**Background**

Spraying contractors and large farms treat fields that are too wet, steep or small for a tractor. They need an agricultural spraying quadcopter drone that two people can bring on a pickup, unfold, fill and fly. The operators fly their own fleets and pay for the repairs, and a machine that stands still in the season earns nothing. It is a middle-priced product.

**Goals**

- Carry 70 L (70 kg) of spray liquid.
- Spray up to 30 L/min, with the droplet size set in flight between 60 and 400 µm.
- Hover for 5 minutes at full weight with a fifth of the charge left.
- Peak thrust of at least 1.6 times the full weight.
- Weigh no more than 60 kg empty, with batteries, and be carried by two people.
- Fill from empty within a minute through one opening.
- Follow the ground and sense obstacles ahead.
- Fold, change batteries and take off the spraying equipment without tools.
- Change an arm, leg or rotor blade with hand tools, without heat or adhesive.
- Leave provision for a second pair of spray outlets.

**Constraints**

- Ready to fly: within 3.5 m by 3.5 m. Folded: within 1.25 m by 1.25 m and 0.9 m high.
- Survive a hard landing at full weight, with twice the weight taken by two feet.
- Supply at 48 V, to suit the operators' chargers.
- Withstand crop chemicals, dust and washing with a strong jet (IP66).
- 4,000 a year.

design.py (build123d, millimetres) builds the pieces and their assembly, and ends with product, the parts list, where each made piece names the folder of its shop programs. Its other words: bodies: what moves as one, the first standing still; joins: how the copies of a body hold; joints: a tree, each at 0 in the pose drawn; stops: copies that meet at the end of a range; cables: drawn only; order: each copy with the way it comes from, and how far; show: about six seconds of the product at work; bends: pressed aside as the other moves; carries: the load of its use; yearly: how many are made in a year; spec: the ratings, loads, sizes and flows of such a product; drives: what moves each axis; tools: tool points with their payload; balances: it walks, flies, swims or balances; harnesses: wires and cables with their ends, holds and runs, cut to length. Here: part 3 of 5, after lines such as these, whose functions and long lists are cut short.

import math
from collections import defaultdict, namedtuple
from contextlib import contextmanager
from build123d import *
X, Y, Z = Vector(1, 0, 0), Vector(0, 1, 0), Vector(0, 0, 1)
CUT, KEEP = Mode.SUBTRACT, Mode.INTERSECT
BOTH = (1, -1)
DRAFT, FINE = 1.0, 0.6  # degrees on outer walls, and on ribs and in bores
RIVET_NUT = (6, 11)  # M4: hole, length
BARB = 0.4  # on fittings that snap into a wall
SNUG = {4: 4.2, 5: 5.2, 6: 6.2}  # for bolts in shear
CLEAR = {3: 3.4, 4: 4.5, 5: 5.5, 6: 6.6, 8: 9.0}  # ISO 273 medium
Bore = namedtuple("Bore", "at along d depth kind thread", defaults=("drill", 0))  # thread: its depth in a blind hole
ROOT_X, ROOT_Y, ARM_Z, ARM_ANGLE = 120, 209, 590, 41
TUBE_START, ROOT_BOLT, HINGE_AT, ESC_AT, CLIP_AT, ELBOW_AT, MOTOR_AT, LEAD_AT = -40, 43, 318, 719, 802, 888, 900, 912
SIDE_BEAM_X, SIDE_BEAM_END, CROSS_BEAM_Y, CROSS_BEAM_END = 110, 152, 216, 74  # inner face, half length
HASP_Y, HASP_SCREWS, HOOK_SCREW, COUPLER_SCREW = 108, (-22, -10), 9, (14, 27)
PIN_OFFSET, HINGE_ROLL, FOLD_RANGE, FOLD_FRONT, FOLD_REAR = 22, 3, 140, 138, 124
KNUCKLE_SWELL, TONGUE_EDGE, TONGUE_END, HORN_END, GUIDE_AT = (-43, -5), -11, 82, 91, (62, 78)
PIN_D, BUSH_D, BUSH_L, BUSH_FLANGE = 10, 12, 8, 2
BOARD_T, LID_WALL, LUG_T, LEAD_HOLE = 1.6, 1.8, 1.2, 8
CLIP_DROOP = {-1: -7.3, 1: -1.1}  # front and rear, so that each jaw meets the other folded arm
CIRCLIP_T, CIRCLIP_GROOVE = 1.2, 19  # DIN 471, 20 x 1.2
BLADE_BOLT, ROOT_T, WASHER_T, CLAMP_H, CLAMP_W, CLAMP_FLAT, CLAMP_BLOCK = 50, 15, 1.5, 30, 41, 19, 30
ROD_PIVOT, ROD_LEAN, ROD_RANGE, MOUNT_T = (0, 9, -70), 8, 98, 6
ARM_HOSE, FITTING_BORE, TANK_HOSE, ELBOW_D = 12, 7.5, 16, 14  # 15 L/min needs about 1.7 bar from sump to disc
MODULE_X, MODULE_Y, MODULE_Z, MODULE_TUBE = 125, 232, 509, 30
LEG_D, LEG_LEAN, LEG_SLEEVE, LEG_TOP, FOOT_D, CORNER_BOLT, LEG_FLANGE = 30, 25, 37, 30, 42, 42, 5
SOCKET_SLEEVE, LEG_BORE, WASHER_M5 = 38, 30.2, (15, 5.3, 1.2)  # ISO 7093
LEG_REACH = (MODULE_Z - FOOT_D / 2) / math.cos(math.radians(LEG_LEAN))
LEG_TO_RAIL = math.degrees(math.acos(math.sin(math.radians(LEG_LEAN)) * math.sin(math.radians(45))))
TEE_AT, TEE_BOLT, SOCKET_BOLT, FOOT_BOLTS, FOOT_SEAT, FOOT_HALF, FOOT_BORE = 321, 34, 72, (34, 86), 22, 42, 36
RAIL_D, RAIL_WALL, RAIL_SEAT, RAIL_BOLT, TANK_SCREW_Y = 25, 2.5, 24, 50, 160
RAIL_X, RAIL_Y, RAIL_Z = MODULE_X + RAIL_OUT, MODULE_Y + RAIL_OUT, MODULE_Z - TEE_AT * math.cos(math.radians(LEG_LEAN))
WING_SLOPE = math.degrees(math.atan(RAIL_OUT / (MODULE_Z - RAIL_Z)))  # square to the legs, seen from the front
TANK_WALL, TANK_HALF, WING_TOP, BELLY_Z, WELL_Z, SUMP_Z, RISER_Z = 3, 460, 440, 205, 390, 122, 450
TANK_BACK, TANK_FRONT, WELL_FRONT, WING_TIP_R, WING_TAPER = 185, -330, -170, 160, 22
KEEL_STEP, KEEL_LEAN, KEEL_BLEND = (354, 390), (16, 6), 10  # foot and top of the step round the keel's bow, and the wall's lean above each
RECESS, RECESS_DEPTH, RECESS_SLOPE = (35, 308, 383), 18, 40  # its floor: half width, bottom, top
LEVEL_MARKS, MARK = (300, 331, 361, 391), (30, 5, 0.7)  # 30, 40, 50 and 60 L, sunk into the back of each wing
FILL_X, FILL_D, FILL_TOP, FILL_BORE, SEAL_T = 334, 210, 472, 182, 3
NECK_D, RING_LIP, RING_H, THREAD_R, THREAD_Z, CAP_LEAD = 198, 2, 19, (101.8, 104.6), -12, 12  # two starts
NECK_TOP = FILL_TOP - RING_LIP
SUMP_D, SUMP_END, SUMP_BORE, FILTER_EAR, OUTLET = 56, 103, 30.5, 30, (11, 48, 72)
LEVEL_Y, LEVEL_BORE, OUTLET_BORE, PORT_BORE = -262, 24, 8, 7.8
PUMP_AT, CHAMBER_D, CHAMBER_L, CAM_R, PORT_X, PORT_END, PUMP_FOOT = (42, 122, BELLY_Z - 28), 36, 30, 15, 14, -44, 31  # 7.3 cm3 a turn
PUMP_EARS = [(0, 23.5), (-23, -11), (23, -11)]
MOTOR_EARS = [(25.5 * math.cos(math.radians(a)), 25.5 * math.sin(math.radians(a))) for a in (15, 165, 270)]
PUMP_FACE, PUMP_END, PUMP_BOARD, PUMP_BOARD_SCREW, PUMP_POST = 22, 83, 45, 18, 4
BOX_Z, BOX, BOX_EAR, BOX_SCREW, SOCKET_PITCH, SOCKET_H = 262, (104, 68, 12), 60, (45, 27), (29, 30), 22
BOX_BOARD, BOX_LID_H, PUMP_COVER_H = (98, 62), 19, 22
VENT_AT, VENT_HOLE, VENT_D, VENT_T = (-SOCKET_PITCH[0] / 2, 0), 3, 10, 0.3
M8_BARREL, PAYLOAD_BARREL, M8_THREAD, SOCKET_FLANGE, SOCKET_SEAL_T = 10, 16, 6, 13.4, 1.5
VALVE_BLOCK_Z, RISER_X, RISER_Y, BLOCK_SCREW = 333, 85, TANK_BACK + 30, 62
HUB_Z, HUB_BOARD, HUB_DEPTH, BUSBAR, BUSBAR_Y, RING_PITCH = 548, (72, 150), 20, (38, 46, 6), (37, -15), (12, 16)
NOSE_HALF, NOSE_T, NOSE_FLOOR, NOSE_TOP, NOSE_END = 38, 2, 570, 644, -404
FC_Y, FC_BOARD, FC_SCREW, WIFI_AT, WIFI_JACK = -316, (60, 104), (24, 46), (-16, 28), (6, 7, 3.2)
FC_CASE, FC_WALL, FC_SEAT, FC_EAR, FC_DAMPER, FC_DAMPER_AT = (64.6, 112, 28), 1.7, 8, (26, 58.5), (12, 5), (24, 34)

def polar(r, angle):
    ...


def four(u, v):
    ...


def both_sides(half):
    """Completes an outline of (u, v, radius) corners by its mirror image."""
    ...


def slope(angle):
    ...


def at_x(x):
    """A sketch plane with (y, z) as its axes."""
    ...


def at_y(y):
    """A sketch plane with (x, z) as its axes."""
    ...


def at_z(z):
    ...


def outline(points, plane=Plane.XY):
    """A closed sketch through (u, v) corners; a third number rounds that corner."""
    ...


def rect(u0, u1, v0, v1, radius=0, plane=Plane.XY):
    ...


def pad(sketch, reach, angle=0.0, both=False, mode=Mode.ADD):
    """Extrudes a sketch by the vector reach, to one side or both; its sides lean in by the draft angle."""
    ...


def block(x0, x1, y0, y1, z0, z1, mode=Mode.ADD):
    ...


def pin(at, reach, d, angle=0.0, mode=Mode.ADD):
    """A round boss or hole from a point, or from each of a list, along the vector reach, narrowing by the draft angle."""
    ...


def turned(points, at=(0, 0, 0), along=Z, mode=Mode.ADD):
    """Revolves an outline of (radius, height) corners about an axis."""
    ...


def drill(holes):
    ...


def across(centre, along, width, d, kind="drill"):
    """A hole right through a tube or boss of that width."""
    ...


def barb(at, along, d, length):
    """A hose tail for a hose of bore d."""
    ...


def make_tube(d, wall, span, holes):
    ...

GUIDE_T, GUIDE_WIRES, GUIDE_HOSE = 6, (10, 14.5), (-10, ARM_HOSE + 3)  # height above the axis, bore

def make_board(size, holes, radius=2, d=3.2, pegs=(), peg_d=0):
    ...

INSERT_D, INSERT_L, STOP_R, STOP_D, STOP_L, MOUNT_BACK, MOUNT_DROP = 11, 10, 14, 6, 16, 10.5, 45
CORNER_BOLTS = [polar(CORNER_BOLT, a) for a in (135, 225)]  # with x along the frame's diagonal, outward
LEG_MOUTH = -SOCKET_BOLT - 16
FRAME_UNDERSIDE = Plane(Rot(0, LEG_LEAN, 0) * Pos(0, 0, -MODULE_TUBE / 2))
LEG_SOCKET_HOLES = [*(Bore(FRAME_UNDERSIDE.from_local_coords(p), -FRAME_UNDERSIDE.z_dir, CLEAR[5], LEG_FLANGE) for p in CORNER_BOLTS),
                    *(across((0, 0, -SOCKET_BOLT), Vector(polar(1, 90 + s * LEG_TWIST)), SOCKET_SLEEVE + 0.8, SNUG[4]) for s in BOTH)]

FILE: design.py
def make_leg_socket(raw=False):
    """About the frame's corner, with z up the leg. Its bore is machined parallel, so that the leg bears all along it."""
    r, end = LEG_BORE / 2, LEG_MOUTH
    with BuildPart() as part:
        with BuildPart():
            pad(outline([(30, 0, 20), (-31, 50, 6), (-51, 28, 6), (-28, 0, 6), (-51, -28, 6), (-31, -50, 6)], at_z(15)), -Z * 50, DRAFT)
            split(bisect_by=FRAME_UNDERSIDE.offset(-LEG_FLANGE))
        turned([(0, 0), (SOCKET_SLEEVE / 2 + 0.75, 0), (SOCKET_SLEEVE / 2 - 0.2, end), (0, end)])
        with BuildPart():
            with PolarLocations(0, 2, 125, 110, endpoint=True):
                pad(rect(0, 50, -1.8, 1.8, 0, at_z(15)), -Z * 80, FINE)
            turned([(0, 15), (48, 15), (46, -8), (17, -62), (0, -62)], mode=KEEP)
        split(bisect_by=FRAME_UNDERSIDE, keep=Keep.BOTTOM)
        wall = [(r - 0.1, end), (r - 0.7, -LEG_TOP)] if raw else [(r + 0.6, end), (r, end + 0.6), (r, -LEG_TOP)]
        turned([(0, end), *wall, (0, -LEG_TOP)], mode=CUT)
        pin((0, 0, 3 - LEG_TOP), Z * 30, LEG_D, -2, CUT)
        if not raw:
            drill(LEG_SOCKET_HOLES)
    return part.part


LEG = (LEG_TOP, round(LEG_REACH - FOOT_SEAT, 2))
LEG_BOLTS = (TEE_AT - TEE_BOLT, TEE_AT + TEE_BOLT, *(LEG_REACH - at for at in FOOT_BOLTS))
LEG_HOLES = [across((SOCKET_BOLT, 0, 0), Y, LEG_D, SNUG[4]), *(across((x, 0, 0), Z, LEG_D, SNUG[4]) for x in LEG_BOLTS)]
RAIL = (RAIL_SEAT - RAIL_Y, RAIL_Y - RAIL_SEAT)
RAIL_HOLES = [across((s * x, 0, 0), way, RAIL_D, CLEAR[4]) for s in BOTH for x, way in ((TANK_SCREW_Y, Y), (RAIL_Y - RAIL_BOLT, Z))]
UP_LEG = Vector(polar(1, LEG_TO_RAIL))  # in a tee or foot, whose x runs along the aircraft toward its middle
TEE_HALF, TEE_BRANCH, FOOT_TOP = TEE_BOLT + 12, RAIL_BOLT + 14, FOOT_BOLTS[1] + 12


def make_leg():
    return make_tube(LEG_D, 1.5, LEG, LEG_HOLES)


def make_tank_rail():
    return make_tube(RAIL_D, RAIL_WALL, RAIL, RAIL_HOLES)


def sleeve(along, start, end, d, mode=Mode.ADD):
    """A round body whose ends are slightly coned, for draft."""
    turned([(0, start - d / 12), (d / 2, start), (d / 2, end), (0, end + d / 12)], along=along, mode=mode)


def halve(side, bolts):
    """Keeps one half of a split fitting. The bolts draw two halves onto the tubes, 0.4 apart."""
    pin(bolts, Z * 25 * side, SNUG[4], -DRAFT, CUT)
    split(bisect_by=Plane((0, 0, 0.2 * side), z_dir=Z * side))


def make_leg_tee(side):
    """In two halves"""
    with BuildPart() as part:
        sleeve(UP_LEG, -TEE_HALF, TEE_HALF, LEG_SLEEVE)
        sleeve(X, 0, TEE_BRANCH, RAIL_D + 6)
        sleeve(UP_LEG, -60, 60, LEG_D, CUT)
        sleeve(X, 0, 80, RAIL_D, CUT)
        halve(side, [UP_LEG * TEE_BOLT, -UP_LEG * TEE_BOLT, X * RAIL_BOLT])
    return part.part


def make_leg_tee_left():
    return make_leg_tee(1)


def make_leg_tee_right():
    return make_leg_tee(-1)


def make_foot(side):
    """In two halves"""
    with BuildPart() as part:
        sleeve(X, 0.5 - FOOT_HALF, FOOT_HALF - 0.5, FOOT_D)
        sleeve(UP_LEG, 0, FOOT_TOP, LEG_SLEEVE)
        pad(outline([(-34, 19), (38, 19), (*(UP_LEG * 66 + X * 18),)[:2], (*(UP_LEG * 66 - X * 18),)[:2]]), Z * 2 * side, 3)
        sleeve(UP_LEG, 0, FOOT_TOP + 10, LEG_D, CUT)
        sleeve(X, -60, 60, FOOT_BORE, CUT)
        halve(side, [UP_LEG * at for at in FOOT_BOLTS])
    return part.part


def make_foot_left():
    return make_foot(1)


def make_foot_right():
    return make_foot(-1)


def make_foot_cap():
    r, bore = FOOT_D / 2, FOOT_BORE / 2
    with BuildPart() as part:
        turned([(0, 18), (r, 18, 16), (r, 0), (bore + 0.15, 0), (bore, -9), (bore - 1, -10), (bore - 3, -10), (bore - 3.5, 14, 11), (0, 14)])
    return part.part


# ---------------------------------------------------------------- tank

def underside(x):
    """Height of the wing's underside, which lies on the rail."""
    return RAIL_Z + RAIL_D / 2 / math.cos(math.radians(WING_SLOPE)) + (x - RAIL_X) * slope(WING_SLOPE)


def shrunk(sketch, inset):
    return Sketch([Face(sketch.face().outer_wire().offset_2d(-inset, Kind.INTERSECTION))]) if inset else sketch


KEEL_PLAN = [(92, TANK_FRONT, 50), (134, -296, 55), (152, -246, 70), (250, -166, 50), (250, 200, 50)]
KEEL_FRONT = [(60, SUMP_Z, 26), (80, 139, 30), (139, 166, 34), (150, 199, 18), (191, 211, 30), (238, 266, 40), (232, 322, 40), (131, 384, 30), (120, RISER_Z, 26)]
KEEL_SIDE = [(-400, 100), (47, 100), (96, 300, 30), (WELL_FRONT + 48, WELL_Z - 34, 20), (WELL_FRONT, WELL_Z + 14, 20), (WELL_FRONT, 480), (-400, 480)]


def tank_keel(inset):
    """The keel: a stepped bottom that drains to the sump, a stepped bow, and a shoulder on each side that flares out into the wing."""
    with BuildPart() as keel:
        pad(at_z(KEEL_STEP[0]) * shrunk(outline(both_sides(KEEL_PLAN)), inset), -Z * 260)
        for rise, lean in zip((KEEL_STEP[1] - KEEL_STEP[0], 70), KEEL_LEAN):
            pad(keel.faces().sort_by(Axis.Z)[-1], Z * rise, lean)
        fillet(keel.edges().filter_by(Plane.XY).filter_by_position(Axis.Z, KEEL_STEP[0] - 1, KEEL_STEP[1] + 1), 40)
        pad(at_y(-400) * shrunk(outline(both_sides(KEEL_FRONT)), inset), Y * 560, mode=KEEP)
        fillet([e for e in creases(keel.part) if e.bounding_box().max.Y < -150], 18 - inset)
        pad(at_x(-250) * shrunk(outline(KEEL_SIDE), inset), X * 500, mode=KEEP)
        fillet(creases(keel.part), 14 - inset)
    return keel.part


def tank_body(inset):
    """The tank's outside, or with an inset the room within: two wings, the belly under the batteries, and the keel with its sump."""
    with BuildPart() as wing:
        with BuildSketch(mode=Mode.PRIVATE) as plan:
            tangent = Vector(TANK_HALF - WING_TIP_R, 0) + Vector(polar(WING_TIP_R, 90 - WING_TAPER))
            root = Vector(235, tangent.Y + (tangent.X - 235) * slope(WING_TAPER))
            with BuildLine():
                ThreePointArc((tangent.X, -tangent.Y), (TANK_HALF, 0), tangent)
                FilletPolyline(tangent, root, (90, root.Y), radius=80)
                FilletPolyline((tangent.X, -tangent.Y), (root.X, -root.Y), (168, -root.Y), (90, -262), radius=60)
                FilletPolyline((90, root.Y), (90, WELL_FRONT + 16), (60, WELL_FRONT - 14), radius=25)
                Polyline((60, WELL_FRONT - 14), (60, -262), (90, -262))
            make_face()
        pad(shrunk(plan.sketch, inset), Z * 500)
        pad(at_y(-300) * shrunk(outline([(50, underside(50)), (270, underside(270), 300), (500, underside(500) + 42), (500, WING_TOP), (50, WING_TOP)]), inset), Y * 600, mode=KEEP)
        fillet(creases(wing.part), 18 - inset)
        with BuildPart() as shoulder:
            pad(at_y(-250) * shrunk(outline([(94, 395), (248, 395), (162, 486), (94, 486)]), inset), Y * 500)
            pad(at_x(0) * shrunk(outline([(-182, 380), (182, 380), (130, 500), (-130, 500)]), inset), X * 300, mode=KEEP)
            fillet(shoulder.edges(), 12 - inset)
        fillet(creases(wing.part), 12 + inset)
        neck, foot = NECK_D / 2 - inset, WING_TOP + 5 - 0.4 * inset
        turned([(0, foot - 10), (neck + 10, foot - 10), (neck, foot, 5), (neck, NECK_TOP - inset, 5 - inset), (0, NECK_TOP - inset)], (FILL_X, 0, 0))
    with BuildPart() as part:
        add(wing.part)
        mirror(about=Plane.YZ)
        add(tank_keel(inset))
        fillet([e for e in creases(part.part) if not e.is_closed], KEEL_BLEND + inset)
        with BuildPart() as belly:
            pad(at_y(-200) * shrunk(outline(both_sides([(135, BELLY_Z, 20), (135, WELL_Z + 36, 16), (112, WELL_Z + 36, 16), (76, WELL_Z, 20)])), inset), Y * (200 + TANK_BACK - inset))
            fillet(belly.faces().sort_by(Axis.Y)[-1].edges(), 14 - inset)
        neck, foot = SUMP_D / 2 - inset, SUMP_Z - 3 + 0.4 * inset
        turned([(0, foot + 8), (neck + 8, foot + 8), (neck, foot), (neck, SUMP_END + inset, 4.8 - inset), (0, SUMP_END + inset)])
        fillet(creases(part.part), 3 + inset)
        with BuildPart(mode=CUT) as recess:
            (half, low, high), more = RECESS, inset * slope(45 - RECESS_SLOPE / 2)
            pad(rect(-half - more, half + more, low - more, high + more, 14 + more, at_y(TANK_FRONT + RECESS_DEPTH + inset)), -Y * 30, -RECESS_SLOPE)
            fillet(recess.edges().group_by(Axis.Y)[-1], 8 + inset)
        fillet([e for e in creases(part.part) if e.center().Y < TANK_FRONT + 40 and abs(e.center().X) < 2 * half], 9 - inset)
        middle, (u, v) = root * 0.65 + tangent * 0.35, (size / 2 + 0.4 * inset for size in MARK[:2])
        for s in BOTH:
            out = Vector(polar(1, 90 - s * WING_TAPER))
            back = Plane(Vector(s * middle.X, middle.Y) + out * (0.2 - inset), x_dir=Z.cross(out), z_dir=out)
            pad([rect(-u, u, z - v, z + v, 2, back) for z in LEVEL_MARKS], -out * (MARK[2] + 0.2), 45, mode=CUT)
    return part.part


def creases(solid):
    """The edges at which two faces don't run smoothly into each other."""
    normals = defaultdict(list)
    for face in solid.faces():
        for edge in face.edges():
            normals[edge].append(face.normal_at(edge @ 0.5))
    return [edge for edge, pair in normals.items() if pair[0].dot(pair[-1]) < 0.9999]


WING_NORMAL = Vector(-math.sin(math.radians(WING_SLOPE)), 0, math.cos(math.radians(WING_SLOPE)))
RAIL_SEATS = [(Vector(s * (RAIL_X + WING_NORMAL.X * RAIL_D / 2), y, RAIL_Z + WING_NORMAL.Z * RAIL_D / 2), Vector(s * WING_NORMAL.X, 0, WING_NORMAL.Z)) for s, y in four(1, TANK_SCREW_Y)]
TETHER_Z, INSERT_NOSE, TANK_INSERT = 405, 2, (11, 12)  # its pocket, across and deep: the powder coats a thinner pin badly
TANK_INSERTS = [Bore(at, along, *TANK_INSERT) for at, along in [
    *RAIL_SEATS, *(((x, y, SUMP_Z), Z) for x, y in four(FILTER_EAR, FILTER_EAR)), *(((x + u, PUMP_AT[1], BELLY_Z), Z) for x, u in four(PUMP_AT[0], PUMP_FOOT)),
    *(((s * x, TANK_BACK, z), -Y) for s in BOTH for x, z in ((BOX_EAR, BOX_Z), (BLOCK_SCREW, VALVE_BLOCK_Z))), *(((s * TANK_HALF, 0, TETHER_Z), -X * s) for s in BOTH)]]
TANK_HOLES = [Bore((0, LEVEL_Y, RISER_Z), -Z, LEVEL_BORE, TANK_WALL + 1)]


def insert_rooms():
    with BuildPart() as part:
        for h in TANK_INSERTS:
            turned([(0, -1), (h.d / 2, -1), (h.d / 2, h.depth, INSERT_NOSE), (0, h.depth)], h.at, h.along)
    return part.part.solids()


def make_tank():
    with BuildPart() as part:
        add(tank_body(0))
        add(tank_body(TANK_WALL), mode=CUT)
        r, top = TANK_INSERT[0] / 2 + TANK_WALL, TANK_INSERT[1] + TANK_WALL
        with BuildPart():  # the wall runs on unbroken over each insert, as a blind boss
            for h in TANK_INSERTS:
                turned([(0, 2), (r + 1.7, 2), (r + 0.3, 4.2), (r, top, 5.7), (0, top)], h.at, h.along)
        add(insert_rooms(), mode=CUT)
        for s in BOTH:
            pin((s * FILL_X, 0, NECK_TOP), -Z * 5, FILL_BORE, mode=CUT)
        pin((0, 0, SUMP_END), Z * 5, SUMP_BORE, mode=CUT)
        drill(TANK_HOLES)
    return part.part


CAP_SEAT = 2.1  # over the neck's top: the seal is squeezed by 30%
CAP_LUGS = [Pos(0, 0, THREAD_Z - 1.52 + CAP_LEAD * a / 360) * Rot(0, 0, start + a) for start in (0, 180) for a in (-67.5, -22.5, 22.5, 67.5)]


def make_neck_ring():
    (root, crest), half = THREAD_R, 85
    rise = CAP_LEAD * half / 360
    with BuildPart() as part:
        turned([(FILL_BORE / 2, 0), (root, 0), (root, -RING_H), (NECK_D / 2 + 0.2, -RING_H), (NECK_D / 2, -RING_LIP), (FILL_BORE / 2, -RING_LIP)])
        section = outline([(root - 0.5, -1.6), (crest, -0.9), (crest, 0.9), (root - 0.5, 1.6)], Plane.XZ)
        ridge = Solid.sweep(section.face(), Edge.make_helix(CAP_LEAD, 2 * rise, root), is_frenet=True)
        add([Pos(0, 0, THREAD_Z - rise) * Rot(0, 0, start - half) * ridge for start in (0, 180)])
    return part.part


def lug_windows():
    with BuildPart() as part:
        pad([lug * rect(THREAD_R[0] + 0.1, FILL_D / 2 + 0.3, -5.4, 5.4) for lug in CAP_LUGS], Z * 24, -FINE)
    return part.part


def make_fill_cap():
    """About the top of the neck. Eight lugs ride under the thread."""
    r, grips = FILL_D / 2, 16
    with BuildPart() as part:
        turned([(r + 0.25, -21), (r + 2.6, -21), (r + 2.3, CAP_SEAT + 2.2, 2), (88, CAP_SEAT + 2.2), (85, 2), (34, 2), (30, 8), (6, 8), (6, 6), (29, 6), (33, 0), (85.7, 0), (88.7, CAP_SEAT), (r, CAP_SEAT)])
        with PolarLocations(0, grips, 180 / grips):
            pad([rect(r + 1, r + 7.5, y - 1.2, y + 1.2, 0, at_z(-21)) for y in (-6, 0, 6)], Z * 23, DRAFT)
        turned([(96, CAP_SEAT + 2), (99, CAP_SEAT + 2), (98.6, 8), (96.4, 8)])
        pad([lug * rect(THREAD_R[0] + 0.4, r + 1, -5, 5) for lug in CAP_LUGS], -Z * 2.6, 2)
        add(lug_windows(), mode=CUT)
    return part.part


def make_ring(outer, inner, thickness):
    with BuildPart() as part:
        with BuildSketch():
            Circle(outer / 2)
            Circle(inner / 2, mode=CUT)
        extrude(amount=thickness)
    return part.part


def make_cap_seal():
    """Notched to pass the cap's lugs."""
    with BuildPart() as part:
        add(make_ring(FILL_D + 0.4, 191, SEAL_T))
        with PolarLocations(0, len(CAP_LUGS), 180 / len(CAP_LUGS)):
            block(THREAD_R[0], FILL_D, -5.5, 5.5, 0, SEAL_T, CUT)
    return part.part


def make_breather():
    with BuildPart() as part:
        turned([(3, -6), (5.6, -6), (6 + BARB, -2.1), (6.04, -2.1), (6.04, 0), (24, 0), (24, 4, 2), (14, 6), (12, 11, 2), (0, 11), (0, 4), (3, 4)])
        pad(rect(-24, 24, -4, 4, 3, at_z(3)), Z * 9, 5)
    return part.part


STRAINER_DEPTH = 125

def make_strainer():
    """The basket in each neck."""
    r = FILL_BORE / 2
    with BuildPart() as part:
        turned([(0, -STRAINER_DEPTH), (54, -STRAINER_DEPTH, 3), (r - 0.6, -4), (r - 0.3, 0), (r + 3.5, 0), (r + 3.4, 1.6), (r - 1.6, 1.6), (r - 1.9, -3.8), (53.1, 1.3 - STRAINER_DEPTH, 2), (0, 1.3 - STRAINER_DEPTH)])
        pad([rect(x - 1, x + 1, -math.sqrt(48 ** 2 - x ** 2), math.sqrt(48 ** 2 - x ** 2), 0, at_z(-STRAINER_DEPTH)) for x in range(-42, 43, 6)], Z * 2, -3, mode=CUT)
    return part.part


FILTER_SEAT, FILTER_FLOOR, FILTER_MOUTH, FILTER_THREAD, FILTER_EAR_T = SUMP_END - 2.7, 60.5, 49, (33, 2), 4
SUMP_RING, GLAND_R, GLAND_Z = (55, 4), SUMP_D / 2 + 3.1, SUMP_Z - 8.2  # the O-ring is squeezed by 22% between neck and bowl
PLUG_SEAT = FILTER_MOUTH - 1.6  # its washer is squeezed by a fifth


def filter_room():
    with BuildPart() as part:
        r = SUMP_D / 2 + 0.2
        turned([(0, FILTER_MOUTH), (15.1, FILTER_MOUTH), (15.3, FILTER_FLOOR), (21.5, FILTER_FLOOR, 3), (22.2, FILTER_SEAT), (r, FILTER_SEAT), (r + 0.15, GLAND_Z),
                (GLAND_R - 0.03, GLAND_Z), (GLAND_R + 0.03, SUMP_Z - 2.5), (GLAND_R + 1.6, SUMP_Z), (0, SUMP_Z)])
    return part.part


FILTER_BOWL_HOLES = [Bore((x, y, SUMP_Z), -Z, CLEAR[4], FILTER_EAR_T) for x, y in four(FILTER_EAR, FILTER_EAR)]


def make_filter_bowl(raw=False):
    """Its flange holds it on the sump's neck, with a tail for each pump's hose; the strainer twists into it from below."""
    x, reach, z = OUTLET
    with BuildPart() as part:
        turned([(0, FILTER_MOUTH), (20, FILTER_MOUTH), (20, FILTER_FLOOR - 3), (24, FILTER_FLOOR - 2, 3), (24.7, FILTER_SEAT - 3), (SUMP_D / 2 + 2.8, FILTER_SEAT - 2.5, 1.5),
                (SUMP_D / 2 + 2.9, GLAND_Z - 3.2), (GLAND_R + 2.7, GLAND_Z - 2.6, 1.5), (GLAND_R + 2.7, SUMP_Z), (0, SUMP_Z)])
        pin([(s * x, reach, z) for s in BOTH], -Y * 34, TANK_HOSE - 2.8, -1.5)
        with BuildPart():
            half, under = FILTER_EAR + 6.5, SUMP_Z - FILTER_EAR_T - (FILTER_EAR - 4) * slope(FINE)
            pad(rect(-40, 40, under, SUMP_Z + 5, 0, Plane.XZ), Y * 40, FINE, True)
            pad(outline(both_sides([(half, -half, 6), (half + 0.6, 0, 0), (half, half, 6)]), at_z(SUMP_Z)), -Z * 10, mode=KEEP)
        add(filter_room(), mode=CUT)
        pin([(s * x, reach, z) for s in BOTH], -Y * 36, OUTLET_BORE, FINE, CUT)
        if not raw:
            pin((0, 0, FILTER_MOUTH), Z * (FILTER_FLOOR - FILTER_MOUTH), FILTER_THREAD[0], mode=CUT)
            drill(FILTER_BOWL_HOLES)
    return part.part


def make_filter_seal():
    with BuildPart() as part:
        Torus(sum(SUMP_RING) / 2, SUMP_RING[1] / 2)
    return part.part


def make_filter_mesh():
    """The strainer on its winged plug. The cock in the plug's middle drains the tank into a can first, and is drawn shut; the mesh is drawn as windows"""
    r = FILTER_THREAD[0] / 2
    with BuildPart() as part:
        turned([(0, PLUG_SEAT - 8), (4, PLUG_SEAT - 8), (4, PLUG_SEAT - 22), (5.5, PLUG_SEAT - 22), (6, PLUG_SEAT - 14), (9, PLUG_SEAT - 14, 1), (9, PLUG_SEAT - 3), (21, PLUG_SEAT - 3, 1), (21, PLUG_SEAT),
                (r, PLUG_SEAT), (r, FILTER_FLOOR), (15, FILTER_FLOOR), (15, SUMP_END + 4), (14, SUMP_END + 4), (14, PLUG_SEAT + 2), (0, PLUG_SEAT)])
        pad([outline([(s * 8, PLUG_SEAT - 3), (s * 21, PLUG_SEAT - 3), (s * 21, PLUG_SEAT - 13, 4), (s * 8, PLUG_SEAT - 13)], Plane.XZ) for s in BOTH], Y * 1.5, both=True)
        with PolarLocations(0, 6):
            block(12, 16, -5, 5, FILTER_FLOOR + 4, SUMP_END - 6, CUT)
    return part.part


LEVEL_LEAD = (0, 22, 9)


def make_level_sensor():
    with BuildPart() as part:
        turned([(0, -290), (5, -290), (5, -170), (11, -170), (11, -140), (5, -140), (5, -10), (LEVEL_BORE / 2 - 0.5, -10), (LEVEL_BORE / 2 + BARB, -TANK_WALL - 0.4),
                (LEVEL_BORE / 2 + 0.04, -TANK_WALL - 0.4), (LEVEL_BORE / 2 + 0.04, 0), (28, 0), (28, 4), (20, 4), (19, 16, 3), (0, 16)])
        pin(LEVEL_LEAD, -Y * 6, 8)
    return part.part


def make_tank_insert():
    r, length = TANK_INSERT[0] / 2 + 0.04, TANK_INSERT[1] - 1
    with BuildPart() as part:  # the knurls and grooves that the melt closes round are left off
        turned([(2, 0), (r, 0), (r, length - 1.5), (r - 0.6, length), (2, length)])
    return part.part


# ---------------------------------------------------------------- pumps and payload hub: z runs toward the tail, y up

PUMP_TOP, EAR_L, GASKET_T, PLATE_T, PUMP_INSERT = BELLY_Z - PUMP_AT[2], 10, 1, 2, (4, 3, 6)
GASKET_SEAT, SLEEVE_FLATS, SLEEVE_L, VANE_TIP = 0.8 * GASKET_T, 11.5, 27, 19
PUMP_PLATE_Z = -CHAMBER_L / 2 - GASKET_SEAT - PLATE_T
PUMP_BODY_HOLES = [Bore((s * PUMP_FOOT, PUMP_TOP, 0), -Y, CLEAR[4], 4) for s in BOTH]


def pump_ports():
    with BuildPart() as part:
        pin([(s * PORT_X, PORT_END, 0) for s in BOTH], Y * (-PORT_END - 3), PORT_BORE, FINE)
    return part.part


def pump_chamber():
    """Round, but for the cam between the ports that bends the vanes."""
    with BuildPart() as part:
        with BuildSketch(at_z(CHAMBER_L / 2), mode=Mode.PRIVATE) as shape:
            Circle(CHAMBER_D / 2)
            add(rect(-20, 20, -20, -CAM_R), mode=CUT)
        pad(shape.sketch, -Z * CHAMBER_L, -FINE)
    return part.part


def make_pump_body(raw=False):
    half = CHAMBER_L / 2
    with BuildPart() as part:
        with BuildSketch(mode=Mode.PRIVATE) as shape:
            Circle(CHAMBER_D / 2 + 3.6)
            add(rect(-20, 20, -25, -CAM_R - 3.8), mode=CUT)
        pad(shape.sketch, Z * PUMP_FACE, FINE)
        pad(shape.sketch, -Z * half, FINE)
        pin(PUMP_EARS, -Z * half, 8.4, FINE)
        with BuildSketch(mode=Mode.PRIVATE) as ears:
            for ear in map(Vector, MOTOR_EARS):
                SlotCenterPoint(ear * 0.93, ear, 6.6)
                SlotCenterPoint(ear * 0.85, ear, 4.4)
        pad(ears.sketch, Z * EAR_L, FINE)
        pin(MOTOR_EARS, Z * EAR_L, 3.2, -FINE, CUT)
        pad([outline([(s * 12, 15), (s * 15, 13.5), (s * 23, PUMP_TOP - 3), (s * (PUMP_FOOT + 6), PUMP_TOP - 3), (s * (PUMP_FOOT + 6), PUMP_TOP), (s * 21, PUMP_TOP)]) for s in BOTH], Z * 9, FINE, True)
        for s in BOTH:
            barb((s * PORT_X, -8, 0), -Y, TANK_HOSE - 2.6, -PORT_END - 8)
        add(pump_chamber(), mode=CUT)
        turned([(10.5, PUMP_FACE), (17.4, PUMP_FACE), (17.2, half + 2.5), (10.7, half + 2.5)], mode=CUT)
        turned([(0, PUMP_FACE), (8, PUMP_FACE), (8, half + 2), (4.3, half + 2), (4.2, half), (0, half)], mode=CUT)
        add(pump_ports(), mode=CUT)
        pin([(x, y, -half) for x, y in PUMP_EARS], Z * (PUMP_INSERT[2] + 1), PUMP_INSERT[0] - 0.08, mode=CUT)
        pin([(x, y, -half) for x, y in PUMP_EARS], Z * (half - 2), 3.4, FINE, CUT)
        if not raw:
            drill(PUMP_BODY_HOLES)
    return part.part


def make_pump_insert():
    outer, inner, length = PUMP_INSERT
    with BuildPart() as part:
        turned([(inner / 2, 0), (outer / 2, 0), (outer / 2, -length), (inner / 2, -length)])
    return part.part


def sleeve_hexagon():
    with BuildPart() as part:
        with BuildSketch(mode=Mode.PRIVATE) as section:
            RegularPolygon(SLEEVE_FLATS / 2, 6, major_radius=False)
        pad(section.sketch, Z * SLEEVE_L / 2, FINE, True)
    return part.part


def make_impeller_sleeve():
    """Takes the torque from the shaft's flat, and gives it to the rubber that is bonded round its six faces"""
    with BuildPart() as part:
        add(sleeve_hexagon())
        with BuildSketch(mode=Mode.PRIVATE) as bore:
            Circle(4.02)
            add(rect(-5, 5, 3.02, 5), mode=CUT)
        pad(bore.sketch, Z * SLEEVE_L / 2, -FINE, True, CUT)
    return part.part


def make_impeller():
    """Six swept vanes of 80 Shore A, drawn free. The chamber bends each back by 1, so that it holds 1.1 bar, and 2 bar on the cam.
    It is turned over for the other pump."""
    with BuildPart() as part:
        with BuildSketch(at_z(-CHAMBER_L / 2 - 0.5)):
            Circle(9)
            with PolarLocations(0, 6):
                add(outline([(8, -1.2), (13, -0.4, 8), (16.8, -1.6), (16.8, 1.6), (13, 3.1, 10), (8, 2.8)]))
            with PolarLocations(VANE_TIP - 2, 6):
                Circle(2)
        extrude(amount=CHAMBER_L + 1)
        add(sleeve_hexagon(), mode=CUT)
        for s in BOTH:
            pin((0, 0, 0), Z * CHAMBER_L * s, 9, -FINE, CUT)
    return part.part


def pump_plate_sketch():
    with BuildSketch() as sketch:
        Circle(CHAMBER_D / 2 + 4)
        with Locations(*PUMP_EARS):
            Circle(4.4)
            Circle(1.6, mode=CUT)
    return sketch.sketch


def make_pump_plate():
    with BuildPart() as part:
        extrude(pump_plate_sketch(), PLATE_T)
    return part.part


def make_pump_gasket():
    with BuildPart() as part:
        extrude(pump_plate_sketch(), GASKET_T)
        with BuildSketch():
            Circle(CHAMBER_D / 2 + 0.3)
            add(rect(-20, 20, -20, -CAM_R - 0.3), mode=CUT)
        extrude(amount=GASKET_T, mode=CUT)
    return part.part


MOTOR_PINS = [(x, -19) for x in (-5, 0, 5)]


def make_pump_motor():
    """Motor and planetary stage in one case, with posts for the driver board and three winding pins."""
    with BuildPart() as part:
        turned([(4.05, PUMP_FACE), (19.5, PUMP_FACE), (19.5, PUMP_FACE + 24), (20, PUMP_FACE + 24), (20, PUMP_END), (0, PUMP_END), (0, PUMP_FACE + 20), (4.05, PUMP_FACE + 20)])
        turned([(5, PUMP_FACE), (24, PUMP_FACE), (24, PUMP_FACE + 5), (5, PUMP_FACE + 5)])
        pin([(x, y, EAR_L) for x, y in MOTOR_EARS], Z * (PUMP_FACE + 5 - EAR_L), 6.4)
        pin([(x, y, EAR_L) for x, y in MOTOR_EARS], Z * 9, 3, mode=CUT)
        pad(rect(-25, 25, -25, 25, 6, at_z(PUMP_END)), -Z * 3)
        pin([(x, y, PUMP_END - 8) for x, y in four(PUMP_BOARD_SCREW, PUMP_BOARD_SCREW)], Z * (8 + PUMP_POST), 6)
        pin([(x, y, PUMP_END + PUMP_POST) for x, y in four(PUMP_BOARD_SCREW, PUMP_BOARD_SCREW)], -Z * 8, 3, mode=CUT)
        pin([(x, y, PUMP_END) for x, y in MOTOR_PINS], Z * (PUMP_POST + BOARD_T + 1.5), 2)
    return part.part


def make_pump_shaft():
    with BuildPart() as part:
        pin((0, 0, 1 - CHAMBER_L / 2), Z * (PUMP_FACE + 19 + CHAMBER_L / 2), 8)
        block(-5, 5, 3, 5, -CHAMBER_L / 2, CHAMBER_L / 2, CUT)
    return part.part


def make_pump_board():
    return make_board((PUMP_BOARD, PUMP_BOARD), four(PUMP_BOARD_SCREW, PUMP_BOARD_SCREW), 4, pegs=MOTOR_PINS, peg_d=2.2)


LID_GASKET_T, LID_SEAT = 3, 2


def make_lid(size, high, board, screws, sockets):
    """A cup over a board, with wells that screw it down on the board and so squeeze the gasket under its rim by a third, and a hole for each socket."""
    u, v = size[0] / 2, size[1] / 2
    with BuildPart() as part:
        for t, mode in ((0, Mode.ADD), (LID_WALL, CUT)):
            with BuildPart(mode=mode) as shape:
                pad(rect(t - u, u - t, t - v, v - t, 6 - t), Z * (high - t), DRAFT)
                fillet(shape.edges().group_by(Axis.Z)[-1], 2.6 - t)
                corner = [sorted((c - math.copysign(3.8 + t, c), 2 * c)) for p in screws for c in p]
                pad([rect(*corner[k], *corner[k + 1], 3 + t, at_z(board + LID_WALL - t)) for k in range(0, 8, 2)], Z * high, -DRAFT, mode=CUT)
        split(bisect_by=at_z(LID_SEAT))
        for (x, y), d in sockets:
            pin((x, y, high), -Z * LID_WALL, d + 1, -1, CUT)
        pin([(x, y, board) for x, y in screws], Z * LID_WALL, 3.2, -1, CUT)
    return part.part


def make_lid_gasket(size):
    with BuildPart() as part:
        with BuildSketch():
            RectangleRounded(*size, 6)
            RectangleRounded(size[0] - 6, size[1] - 6, 2, mode=CUT)
        extrude(amount=LID_GASKET_T)
    return part.part


def make_cover_gasket():
    return make_lid_gasket((50, 50))


def make_payload_gasket():
    return make_lid_gasket(BOX[:2])


def make_pump_cover():
    return make_lid((50, 50), PUMP_COVER_H, PUMP_POST + BOARD_T, four(PUMP_BOARD_SCREW, PUMP_BOARD_SCREW), [(PUMP_SOCKET, M8_BARREL)])


PUMP_SOCKET = (0, 11)
BOX_SOCKETS = [(k * SOCKET_PITCH[0], s * SOCKET_PITCH[1] / 2) for s in BOTH for k in (-1, 0, 1)]


def make_payload_box():
    u, v, deep = BOX[0] / 2, BOX[1] / 2, BOX[2]
    with BuildPart() as part:
        pad(rect(-u - 0.2, u + 0.2, -v - 0.2, v + 0.2, 6.2), Z * deep, DRAFT)
        pad(rect(-BOX_EAR - 7, BOX_EAR + 7, -8, 8, 7), Z * 3, 2)
        pad(rect(2 - u, u - 2, 2 - v, v - 2, 4, at_z(2)), Z * deep, -DRAFT, mode=CUT)
        pin([(x, y, deep + 1) for x, y in four(*BOX_SCREW)], -Z * deep, 6.2, -FINE)
        pin([(x, y, deep + 1) for x, y in four(*BOX_SCREW)], -Z * (deep - 1), 2.4, FINE, CUT)
        pin([(s * BOX_EAR, 0, 0) for s in BOTH], Z * 3, CLEAR[4], -1, CUT)
    return part.part


def make_payload_lid():
    with BuildPart() as part:
        add(make_lid(BOX[:2], BOX_LID_H, 1 + BOARD_T, four(*BOX_SCREW), [(at, M8_BARREL if k else PAYLOAD_BARREL) for k, at in enumerate(BOX_SOCKETS)]))
        pin((*VENT_AT, BOX_LID_H), -Z * LID_WALL, VENT_HOLE, -1, CUT)
    return part.part


def make_vent_membrane():
    """Stuck behind the lid's vent hole: it lets the outside air reach the board's pressure gauge, and keeps water out"""
    with BuildPart() as part:
        pin((0, 0, 0), -Z * VENT_T, VENT_D)
    return part.part


def make_payload_board():
    return make_board(BOX_BOARD, four(*BOX_SCREW), 3.5)


def make_socket(barrel, mouth, insert):
    """Stands on a board; its flange presses a seal under the lid. The M8 one is to IEC 61076-2-104, with an M8 x 1 thread in its mouth."""
    r, floor = barrel / 2, SOCKET_H - M8_THREAD
    with BuildPart() as part:
        turned([(0, 0), (r - 1, 0), (r - 1, SOCKET_FLANGE - 2), (r + 2.5, SOCKET_FLANGE - 2), (r + 2.5, SOCKET_FLANGE), (r, SOCKET_FLANGE), (r, SOCKET_H, 0.4),
                (mouth / 2, SOCKET_H), (mouth / 2, floor), (insert / 2, floor), (insert / 2, SOCKET_H - 1), (0, SOCKET_H - 1)])
    return part.part


def make_socket_cap():
    with BuildPart() as part:
        turned([(0, 0), (3, 0), (3, 1 - M8_THREAD), (4, 1 - M8_THREAD), (4, 0), (6, 0), (6, 4, 1), (0, 4)])
    return part.part


VALVE_HALF = 30


def make_valve_block():
    """Two check valves with flow meters on one bar; in the aircraft's directions, about the tank's back."""
    with BuildPart() as part:
        pad(rect(-RISER_X - 2, RISER_X + 2, -12, 12, 2, Plane.XZ), Y * 3)
        for s in BOTH:
            at = (s * RISER_X, RISER_Y - TANK_BACK, 0)
            block(s * (RISER_X - 8), s * (RISER_X + 2), 0, at[1], -10, 10)
            turned([(0, -VALVE_HALF), (8, -VALVE_HALF), (8, -18), (12, -16), (12, 16), (8, 18), (8, VALVE_HALF), (0, VALVE_HALF)], at)
            drill([across(at, Z, 2 * VALVE_HALF, FITTING_BORE), Bore((s * BLOCK_SCREW, 0, 0), Y, CLEAR[4], 3)])
    return part.part


# ---------------------------------------------------------------- standard parts

BUTTON = {3: (5.7, 1.65, 2), 4: (7.6, 2.2, 2.5), 5: (9.5, 2.75, 3), 6: (10.5, 3.3, 4), 8: (14, 4.4, 5)}  # ISO 7380: head across, high, key
PAN = {2.9: (5.5, 2.4), 3.5: (6.6, 2.9), 4.2: (8, 3.5)}
WASHER_M8 = (16, 8.4, 1.6)  # ISO 7089
LOCKNUT = {4: (7, 3.2, 5), 5: (8, 4.7, 6.2), 6: (10, 5.2, 7.2), 8: (13, 6.8, 9.2)}  # across flats, hexagon, overall


def make_screw(d, length):
    with BuildPart() as part:
        if d in BUTTON:
            head, high, key = BUTTON[d]
            turned([(0, -length), (0.38 * d, -length), (d / 2, 0.12 * d - length), (d / 2, 0), (head / 2, 0), (head / 2, 0.15 * high), (0.45 * head, 0.4 * high), (0.25 * head, high), (0, high)])
            with BuildSketch(at_z(high)):
                RegularPolygon(key / 2, 6, major_radius=False)
            extrude(amount=-0.6 * high, mode=CUT)
        else:
            head, high = PAN[d]
            turned([(0, -length), (0.1 * d, -length), (d / 2, 0.8 * d - length), (d / 2, 0), (head / 2, 0), (head / 2, 0.58 * high), (head / 3, high), (0, high)])
    return part.part


def make_cap_screw(d, length):
    """ISO 4762."""
    r = 0.75 * d + 0.5
    with BuildPart() as part:
        turned([(0, -length), (0.38 * d, -length), (d / 2, 0.6 - length), (d / 2, 0), (r, 0), (r, 0.9 * d), (0.9 * r, d), (0, d)])
        with BuildSketch(at_z(d)):
            RegularPolygon((d - 1) / 2, 6, major_radius=False)
        extrude(amount=-0.55 * d, mode=CUT)
    return part.part


def make_locknut(d):
    flats, hexagon, high = LOCKNUT[d]
    with BuildPart() as part:
        with BuildSketch():
            RegularPolygon(flats / 2, 6, major_radius=False)
        extrude(amount=hexagon)
        pin((0, 0, hexagon), Z * (high - hexagon), 0.94 * flats, 18)
        pin((0, 0, 0), Z * high, d, mode=CUT)
    return part.part


def make_dowel(d, length):
    with BuildPart() as part:
        turned([(0, 0), (d / 2 - 0.5, 0), (d / 2, 0.5), (d / 2, length - 0.5), (d / 2 - 0.5, length), (0, length)])
    return part.part


def make_circlip():
    with BuildPart() as part:
        add(make_ring(24.2, CIRCLIP_GROOVE, CIRCLIP_T))
        block(0, 20, -1.5, 1.5, 0, CIRCLIP_T, CUT)
    return part.part


def make_threaded_insert():
    """The knob draws its flange against the boss that it sits in."""
    with BuildPart() as part:
        turned([(4, -0.3), (INSERT_D / 2, -0.3), (INSERT_D / 2, -INSERT_L), (7.5, -INSERT_L), (7.5, -INSERT_L - 1), (4, -INSERT_L - 1)])
    return part.part


def make_rivet_nut():
    """Its flush head, and the bulge that is upset behind the wall, are left off"""
    r, length = RIVET_NUT[0] / 2 + 0.04, RIVET_NUT[1]
    with BuildPart() as part:
        turned([(2.4, 0), (r, 0), (r, -4), (r - 0.1, -4.5), (r - 0.1, -length), (2, -length), (2, -4), (2.4, -4)])
    return part.part


def make_bumper():
    with BuildPart() as part:
        turned([(0, 0), (6, 0), (5.5, 7.7, 1), (0, 7.7)])
    return part.part


def make_tie_mount():
    with BuildPart() as part:
        pad(rect(-9, 9, -9, 9, 2), Z * 1.2)
        pad(outline([(-6, 1), (-4, 4), (4, 4), (6, 1), (2.5, 1), (2.5, 2.8), (-2.5, 2.8), (-2.5, 1)], at_y(-3)), Y * 6)
    return part.part


def make_blade_washer():
    return make_ring(30, PIN_D + 0.2, WASHER_T)


# ---------------------------------------------------------------- where each copy stands, and when it goes in

places, bodies, joins, joints, stops, drives, bends, order = defaultdict(list), defaultdict(list, frame=[]), [], [], [], [], [], []
benches, HERE, OVER, ROUND = [order], Location(), Rot(180, 0, 0), Rot(0, 0, 180)


def point(frame, *at):
    return [round(c, 3) for c in (frame * Pos(*at)).position]


def way(frame, along):
    return [round(c, 6) for c in (frame * Pos(along)).position - frame.position]


def facing(at, along):
    return Plane(at, z_dir=along).location


def put(name, frame, come=Z, travel=60, body="frame", at=HERE):
    """Places a copy in a frame, and lists the step that brings it; come is the side it comes from, in that frame."""
    places[name].append(frame * at)
    copy = f"{name}-{len(places[name])}"
    bodies[body].append(copy)
    benches[-1].append({"put": [copy], "from": way(frame, come), "travel": travel} if benches[-1] else {"put": [copy]})
    return copy


def push_in(fitting, wall):
    """A tight stem seals in the wall's hole, and its barb catches behind it."""
    for how in ("press", "snap"):
        join(fitting, wall, how)


def together(count):
    """Makes one step of the last ones."""
    steps = benches[-1]
    steps[-count:] = [{**steps[-count], "put": [copy for step in steps[-count:] for copy in step["put"]]}]


def by_way_of(frame, *moves):
    """Gives the last step a way in of several moves, from its place outward."""
    benches[-1][-1] = {"put": benches[-1][-1]["put"], "path": [way(frame, move) for move in moves]}


def fit(name, frame, seats, body="frame", deep=0):
    """Screws or nuts, each at (point, way out); deep is the depth of the well that they sit in."""
    travel = deep + (float(name.rpartition("x")[2]) + 2 if "x" in name else 12)
    copies = [put(name, frame * facing(at, out), Z, travel, body) for at, out in seats]
    if len({tuple(Vector(out)) for _, out in seats}) == 1:
        together(len(seats))
    return copies


def bolt(d, length, frame, centres, along, width, body="frame"):
    """Through-bolts with locknuts."""
    screws = fit(f"{'Cap screw' if length > 60 else 'Screw'} M{d}x{length}", frame, [(Vector(c) + along * (width / 2), along) for c in centres], body)
    fit(f"Locknut M{d}", frame, [(Vector(c) - along * (width / 2), -along) for c in centres], body)
    return screws


def pin_through(name, frame, width, body):
    """A shoulder pin down through the frame's origin, with its washer and locknut."""
    put(name, frame, Z, width + 20, body, Pos(0, 0, width / 2))
    for piece, seat in (("Washer M8", 0), ("Locknut M8", WASHER_M8[2])):
        fit(piece, frame, [((0, 0, -width / 2 - seat), -Z)], body, 4)


@contextmanager
def aside(name, frame, come, travel):
    """What is put inside this block is built on the bench first."""
    benches.append([])
    yield
    order.append({"group": name, "steps": benches.pop()})
    benches[-1].append({"put": ["@" + name], "from": way(frame, come), "travel": travel})


def join(a, b, how):
    joins.append([a, b, how])
    return a


def hinge(name, on, frame, at, axis, travel=None, **words):
    joints.append({"name": name, "type": "hinge", "on": on, "moves": name, "at": point(frame, *at), "axis": way(frame, axis), **({"range": list(travel)} if travel else {}), **words})


def stop(joint, at, a, b):
    stops.append({"joint": joint, "at": at, "between": [a, b]})


def toward_tail(x, y, z):
    return Plane((x, y, z), x_dir=-X, z_dir=Y).location


Arm = namedtuple("Arm", "number name sx sy hand frame heading azimuth rock")
ARMS = []
for number, (name, sx, sy, azimuth, rock) in enumerate([("front right", 1, -1, -17, 4), ("front left", -1, -1, 14, 0), ("rear right", 1, 1, -37, 5), ("rear left", -1, 1, 11, 1)], 1):
    heading = math.degrees(math.atan2(sy * slope(ARM_ANGLE), sx))
    ARMS.append(Arm(number, name, sx, sy, -sx * sy, Pos(sx * ROOT_X, sy * ROOT_Y, ARM_Z) * Rot(0, 0, heading), heading, azimuth, rock))
GUIDES, guides = (10, HINGE_AT - GUIDE_AT[0] - GUIDE_T, HINGE_AT + GUIDE_AT[1]), defaultdict(list)
inner_halves = {}
GUIDE_TURN = {1: HERE, -1: Pos(0, 0, GUIDE_T) * Rot(0, 180, 0)}
TIES = [(-110, 580.5), (0, 579), (108, 579), (-108, 562), (-20, 562)]  # on each side beam: three for the rear arm's wires, the rest for the battery's
SIDES, HANDS = {1: "right", -1: "left"}, {1: "ccw", -1: "cw"}
HUB_FRAME, BOX_FRAME = toward_tail(0, -CROSS_BEAM_Y, HUB_Z), toward_tail(0, TANK_BACK, BOX_Z)
FC_FRAME = Pos(0, FC_Y, NOSE_FLOOR + NOSE_T + FC_DAMPER[1])


def pump_frame(s):
    return toward_tail(s * PUMP_AT[0], *PUMP_AT[1:])


def hinge_frame(arm):
    return arm.frame * Pos(HINGE_AT, 0, 0) * Rot(HINGE_ROLL if arm.hand > 0 else 180 - HINGE_ROLL, 0, 0)


def forward(arm):
    """Turns a piece on an arm so that its +y side faces the nose."""
    return HERE if arm.sx < 0 else ROUND


def clip_frame(arm):
    return arm.frame * Pos(CLIP_AT, 0, 0) * forward(arm) * Rot(CLIP_DROOP[arm.sy], 0, 0)


def rod_frame(arm):
    return arm.frame * Pos(MOTOR_AT, -arm.sx * ROD_PIVOT[1], ROD_PIVOT[2]) * Rot(0, -ROD_LEAN, 0) * forward(arm)


def build_pump(s):
    f, name = pump_frame(s), f"{SIDES[s]} pump"
    with aside(name, f, -Y, 90):
        body = put("Pump body", f)
        for x, y in PUMP_EARS:
            join(put("Pump insert", f * facing((x, y, -CHAMBER_L / 2), -Z), travel=15), body, "press")
        join(put("Shaft seal", f, at=Pos(0, 0, CHAMBER_L / 2 + 2)), body, "press")
        motor, shaft = put("Pump motor", f), put("Pump shaft", f, body=name)
        together(2)
        fit("Screw M3x16", f, [((x, y, 0), -Z) for x, y in MOTOR_EARS])
        seat = Pos(0, 0, -GASKET_SEAT / 2) * Rot(0, 90 - 90 * s, 0)
        with aside(f"{name} impeller", f, -Z, 40):
            sleeve = put("Impeller sleeve", f, -Z, 40, name, seat)
            impeller = join(put("Impeller", f, -Z, 40, name, seat), sleeve, "overmould")
        put("Pump gasket", f, -Z, at=Pos(0, 0, -CHAMBER_L / 2 - GASKET_T))
        put("Pump plate", f, -Z, at=Pos(0, 0, PUMP_PLATE_Z))
        fit("Screw M3x8", f, [((x, y, PUMP_PLATE_Z), -Z) for x, y in PUMP_EARS])
        top = PUMP_END + PUMP_POST + BOARD_T
        put("Cover gasket", f, at=Pos(0, 0, PUMP_END))
        with aside(f"{name} driver", f, Z, 60):
            board = put("Pump board", f, at=Pos(0, 0, PUMP_END + PUMP_POST))
            join(put("Socket", f, at=Pos(*PUMP_SOCKET, top)), board, "solder")
        join(motor, board, "solder")  # the winding pins stand 1.5 out of the board's open side
        put("Socket seal", f, at=Pos(*PUMP_SOCKET, top + SOCKET_FLANGE))
        put("Pump cover", f, at=Pos(0, 0, PUMP_END))
        fit("Screw M3x8", f, [((x, y, top + LID_WALL), Z) for x, y in four(PUMP_BOARD_SCREW, PUMP_BOARD_SCREW)])
    fit("Screw M4x8", f, [((u * PUMP_FOOT, PUMP_TOP - 3, 0), -Y) for u in BOTH])
    hinge(name, "frame", f, (0, 0, 0), Z * s)
    bends.append([impeller, body])
    drives.append({"joint": name, "by": [motor, shaft], "rated": 0.5, "peak": 1.0, "speed": 15000})


def build_tank():
    tank = put("Tank", HERE)
    for s in BOTH:
        join(put("Neck ring", Pos(s * FILL_X, 0, FILL_TOP)), tank, "weld")
    for h in TANK_INSERTS:
        join(put("Tank insert", facing(h.at, h.along), -Z, 20), tank, "press")
    fit("Screw M4x8", HERE, [((s * TANK_HALF, 0, TETHER_Z), X * s) for s in BOTH])
    push_in(put("Level sensor", Pos(0, LEVEL_Y, RISER_Z), Z, 340), tank)
    with aside("filter", HERE, -Z, 55):
        bowl = put("Filter bowl", HERE)
        join(put("Filter seal", Pos(0, 0, GLAND_Z + SUMP_RING[1] / 2)), bowl, "press")
    fit("Screw M4x12", HERE, [((x, y, SUMP_Z - FILTER_EAR_T), -Z) for x, y in four(FILTER_EAR, FILTER_EAR)])
    with aside("sump strainer", HERE, -Z, 65):
        put("Filter mesh", HERE)
        put("Plug washer", Pos(0, 0, PLUG_SEAT), travel=70)
    for s in BOTH:
        build_pump(s)
    with aside("payload hub", BOX_FRAME, Z, 60):
        put("Payload box", BOX_FRAME)
        put("Payload gasket", BOX_FRAME, at=Pos(0, 0, BOX[2]))
        with aside("payload board", BOX_FRAME, Z, 60):
            board, top = put("Payload board", BOX_FRAME, at=Pos(0, 0, BOX[2] + 1)), BOX[2] + 1 + BOARD_T
            for k, (x, y) in enumerate(BOX_SOCKETS):
                join(put("Socket" if k else "Payload socket", BOX_FRAME, at=Pos(x, y, top)), board, "solder")
                put("Socket seal" if k else "Payload socket seal", BOX_FRAME, at=Pos(x, y, top + SOCKET_FLANGE))
        with aside("payload lid", BOX_FRAME, Z, 60):
            lid = put("Payload lid", BOX_FRAME, at=Pos(0, 0, BOX[2]))
            join(put("Vent membrane", BOX_FRAME, -Z, 30, at=Pos(*VENT_AT, BOX[2] + BOX_LID_H - LID_WALL)), lid, "glue")
        fit("Tapping screw 2.9x13", BOX_FRAME, [((x, y, top + LID_WALL), Z) for x, y in four(*BOX_SCREW)])
        put("Socket cap", BOX_FRAME, at=Pos(*BOX_SOCKETS[4], top + SOCKET_H))
    fit("Screw M4x8", BOX_FRAME, [((s * BOX_EAR, 0, 3), Z) for s in BOTH])
    put("Valve block", Pos(0, TANK_BACK, VALVE_BLOCK_Z), Y)
    fit("Screw M4x8", HERE, [((s * BLOCK_SCREW, TANK_BACK + 3, VALVE_BLOCK_Z), Y) for s in BOTH])
    for s in BOTH:
        rail = Plane((s * RAIL_X, 0, RAIL_Z), x_dir=Y, z_dir=Y.cross(wing_normal(s))).location
        put("Tank rail", rail, -Y)
        fit("Screw M4x35", rail, [((u * TANK_SCREW_Y, -RAIL_D / 2, 0), -Y) for u in BOTH])


def wing_normal(s):
    return Vector(s * WING_NORMAL.X, 0, WING_NORMAL.Z)


def build_module():
    ends = [put("Module end", Pos(0, MODULE_Y, MODULE_Z))]
    sides = [put("Module side", Pos(s * MODULE_X, 0, MODULE_Z) * Rot(0, 0, -90 * s)) for s in BOTH]
    ends.append(put("Module end", Pos(0, -MODULE_Y, MODULE_Z) * ROUND))
    joins.extend([a, b, "weld"] for a in ends for b in sides)  # TIG, round each mitre
    legs = []
    for s, sy in four(1, 1):
        corner = Pos(s * MODULE_X, sy * MODULE_Y, MODULE_Z) * Rot(0, 0, math.degrees(math.atan2(sy, s)))
        put("Leg socket", corner, -Z, at=Rot(0, -LEG_LEAN, 0))
        put("Locating post", corner, at=Pos(0, 0, MODULE_TUBE / 2))
        for z, out in ((MODULE_TUBE / 2 + 3, Z), (-MODULE_TUBE / 2 - LEG_FLANGE, -Z)):
            fit("Wide washer M5", corner, [((x, y, z), out) for x, y in CORNER_BOLTS])
        bolt(5, 50, corner, [(x, y, (3 - LEG_FLANGE) / 2) for x, y in CORNER_BOLTS], Z, MODULE_TUBE + 3 + LEG_FLANGE + 2 * WASHER_M5[2])
        side = Pos(s * (MODULE_X + MODULE_TUBE / 2), sy * HASP_Y, MODULE_Z) * Rot(0, 0, 90 - 90 * s)
        for u in BOTH:
            join(put("Rivet nut", side * facing((0, u * HOOK_SCREW, 0), X), travel=15), sides[s < 0], "crimp")
        put("Hook", side, X)
        fit("Screw M4x12", side, [((2, u * HOOK_SCREW, 0), X) for u in BOTH])
        tee = Plane((s * RAIL_X, sy * RAIL_Y, RAIL_Z), x_dir=-Y * sy, z_dir=(-Y * sy).cross(wing_normal(s))).location
        leg, foot = tee * Pos(UP_LEG * TEE_AT) * Rot(0, 0, LEG_TO_RAIL + 180), tee * Pos(-UP_LEG * (LEG_REACH - TEE_AT))
        put("Leg", leg, X)
        bolt(4, 45, leg, [(SOCKET_BOLT, 0, 0)], -Y, SOCKET_SLEEVE)
        halves = [put("Foot left", foot, Z, 30)]
        caps = [put("Foot cap", foot * facing((u * FOOT_HALF, 0, 0), X * u)) for u in BOTH]
        halves.append(put("Foot right", foot, -Z, 30))
        joins.extend([half, cap, "clamp"] for half in halves for cap in caps)
        bolt(4, 45, foot, [UP_LEG * at for at in FOOT_BOLTS], -Z * s * sy, LEG_SLEEVE)
        legs.append((tee, -Z * s * sy))
    with aside("tank", HERE, -Z, 500):
        build_tank()
    for tee, out in legs:
        for name, come in (("Leg tee left", Z), ("Leg tee right", -Z)):
            put(name, tee, come, 30)
        bolt(4, 45, tee, [UP_LEG * s * TEE_BOLT for s in BOTH], out, LEG_SLEEVE)
        bolt(4, 40, tee, [(RAIL_BOLT, 0, 0)], out, RAIL_D + 6)
    for s in BOTH:
        neck, name = Pos(s * FILL_X, 0, FILL_TOP), f"{SIDES[s]} cap"
        put("Strainer", neck, travel=140)
        with aside(name, neck, Z, 2 * CAP_LEAD):
            cap = put("Fill cap", neck, body=name)
            join(put("Cap seal", neck, -Z, 40, name, Pos(0, 0, CAP_SEAT - SEAL_T)), cap, "press")
            push_in(put("Breather", neck, Z, 20, name, Pos(0, 0, 8)), cap)
        order[-1].update(lead=CAP_LEAD, at=point(neck))
        joints.append({"name": name, "type": "screw", "on": "frame", "moves": name, "at": point(neck), "axis": [0, 0, 1], "pitch": CAP_LEAD, "range": [0, 360], "comes_out": True})
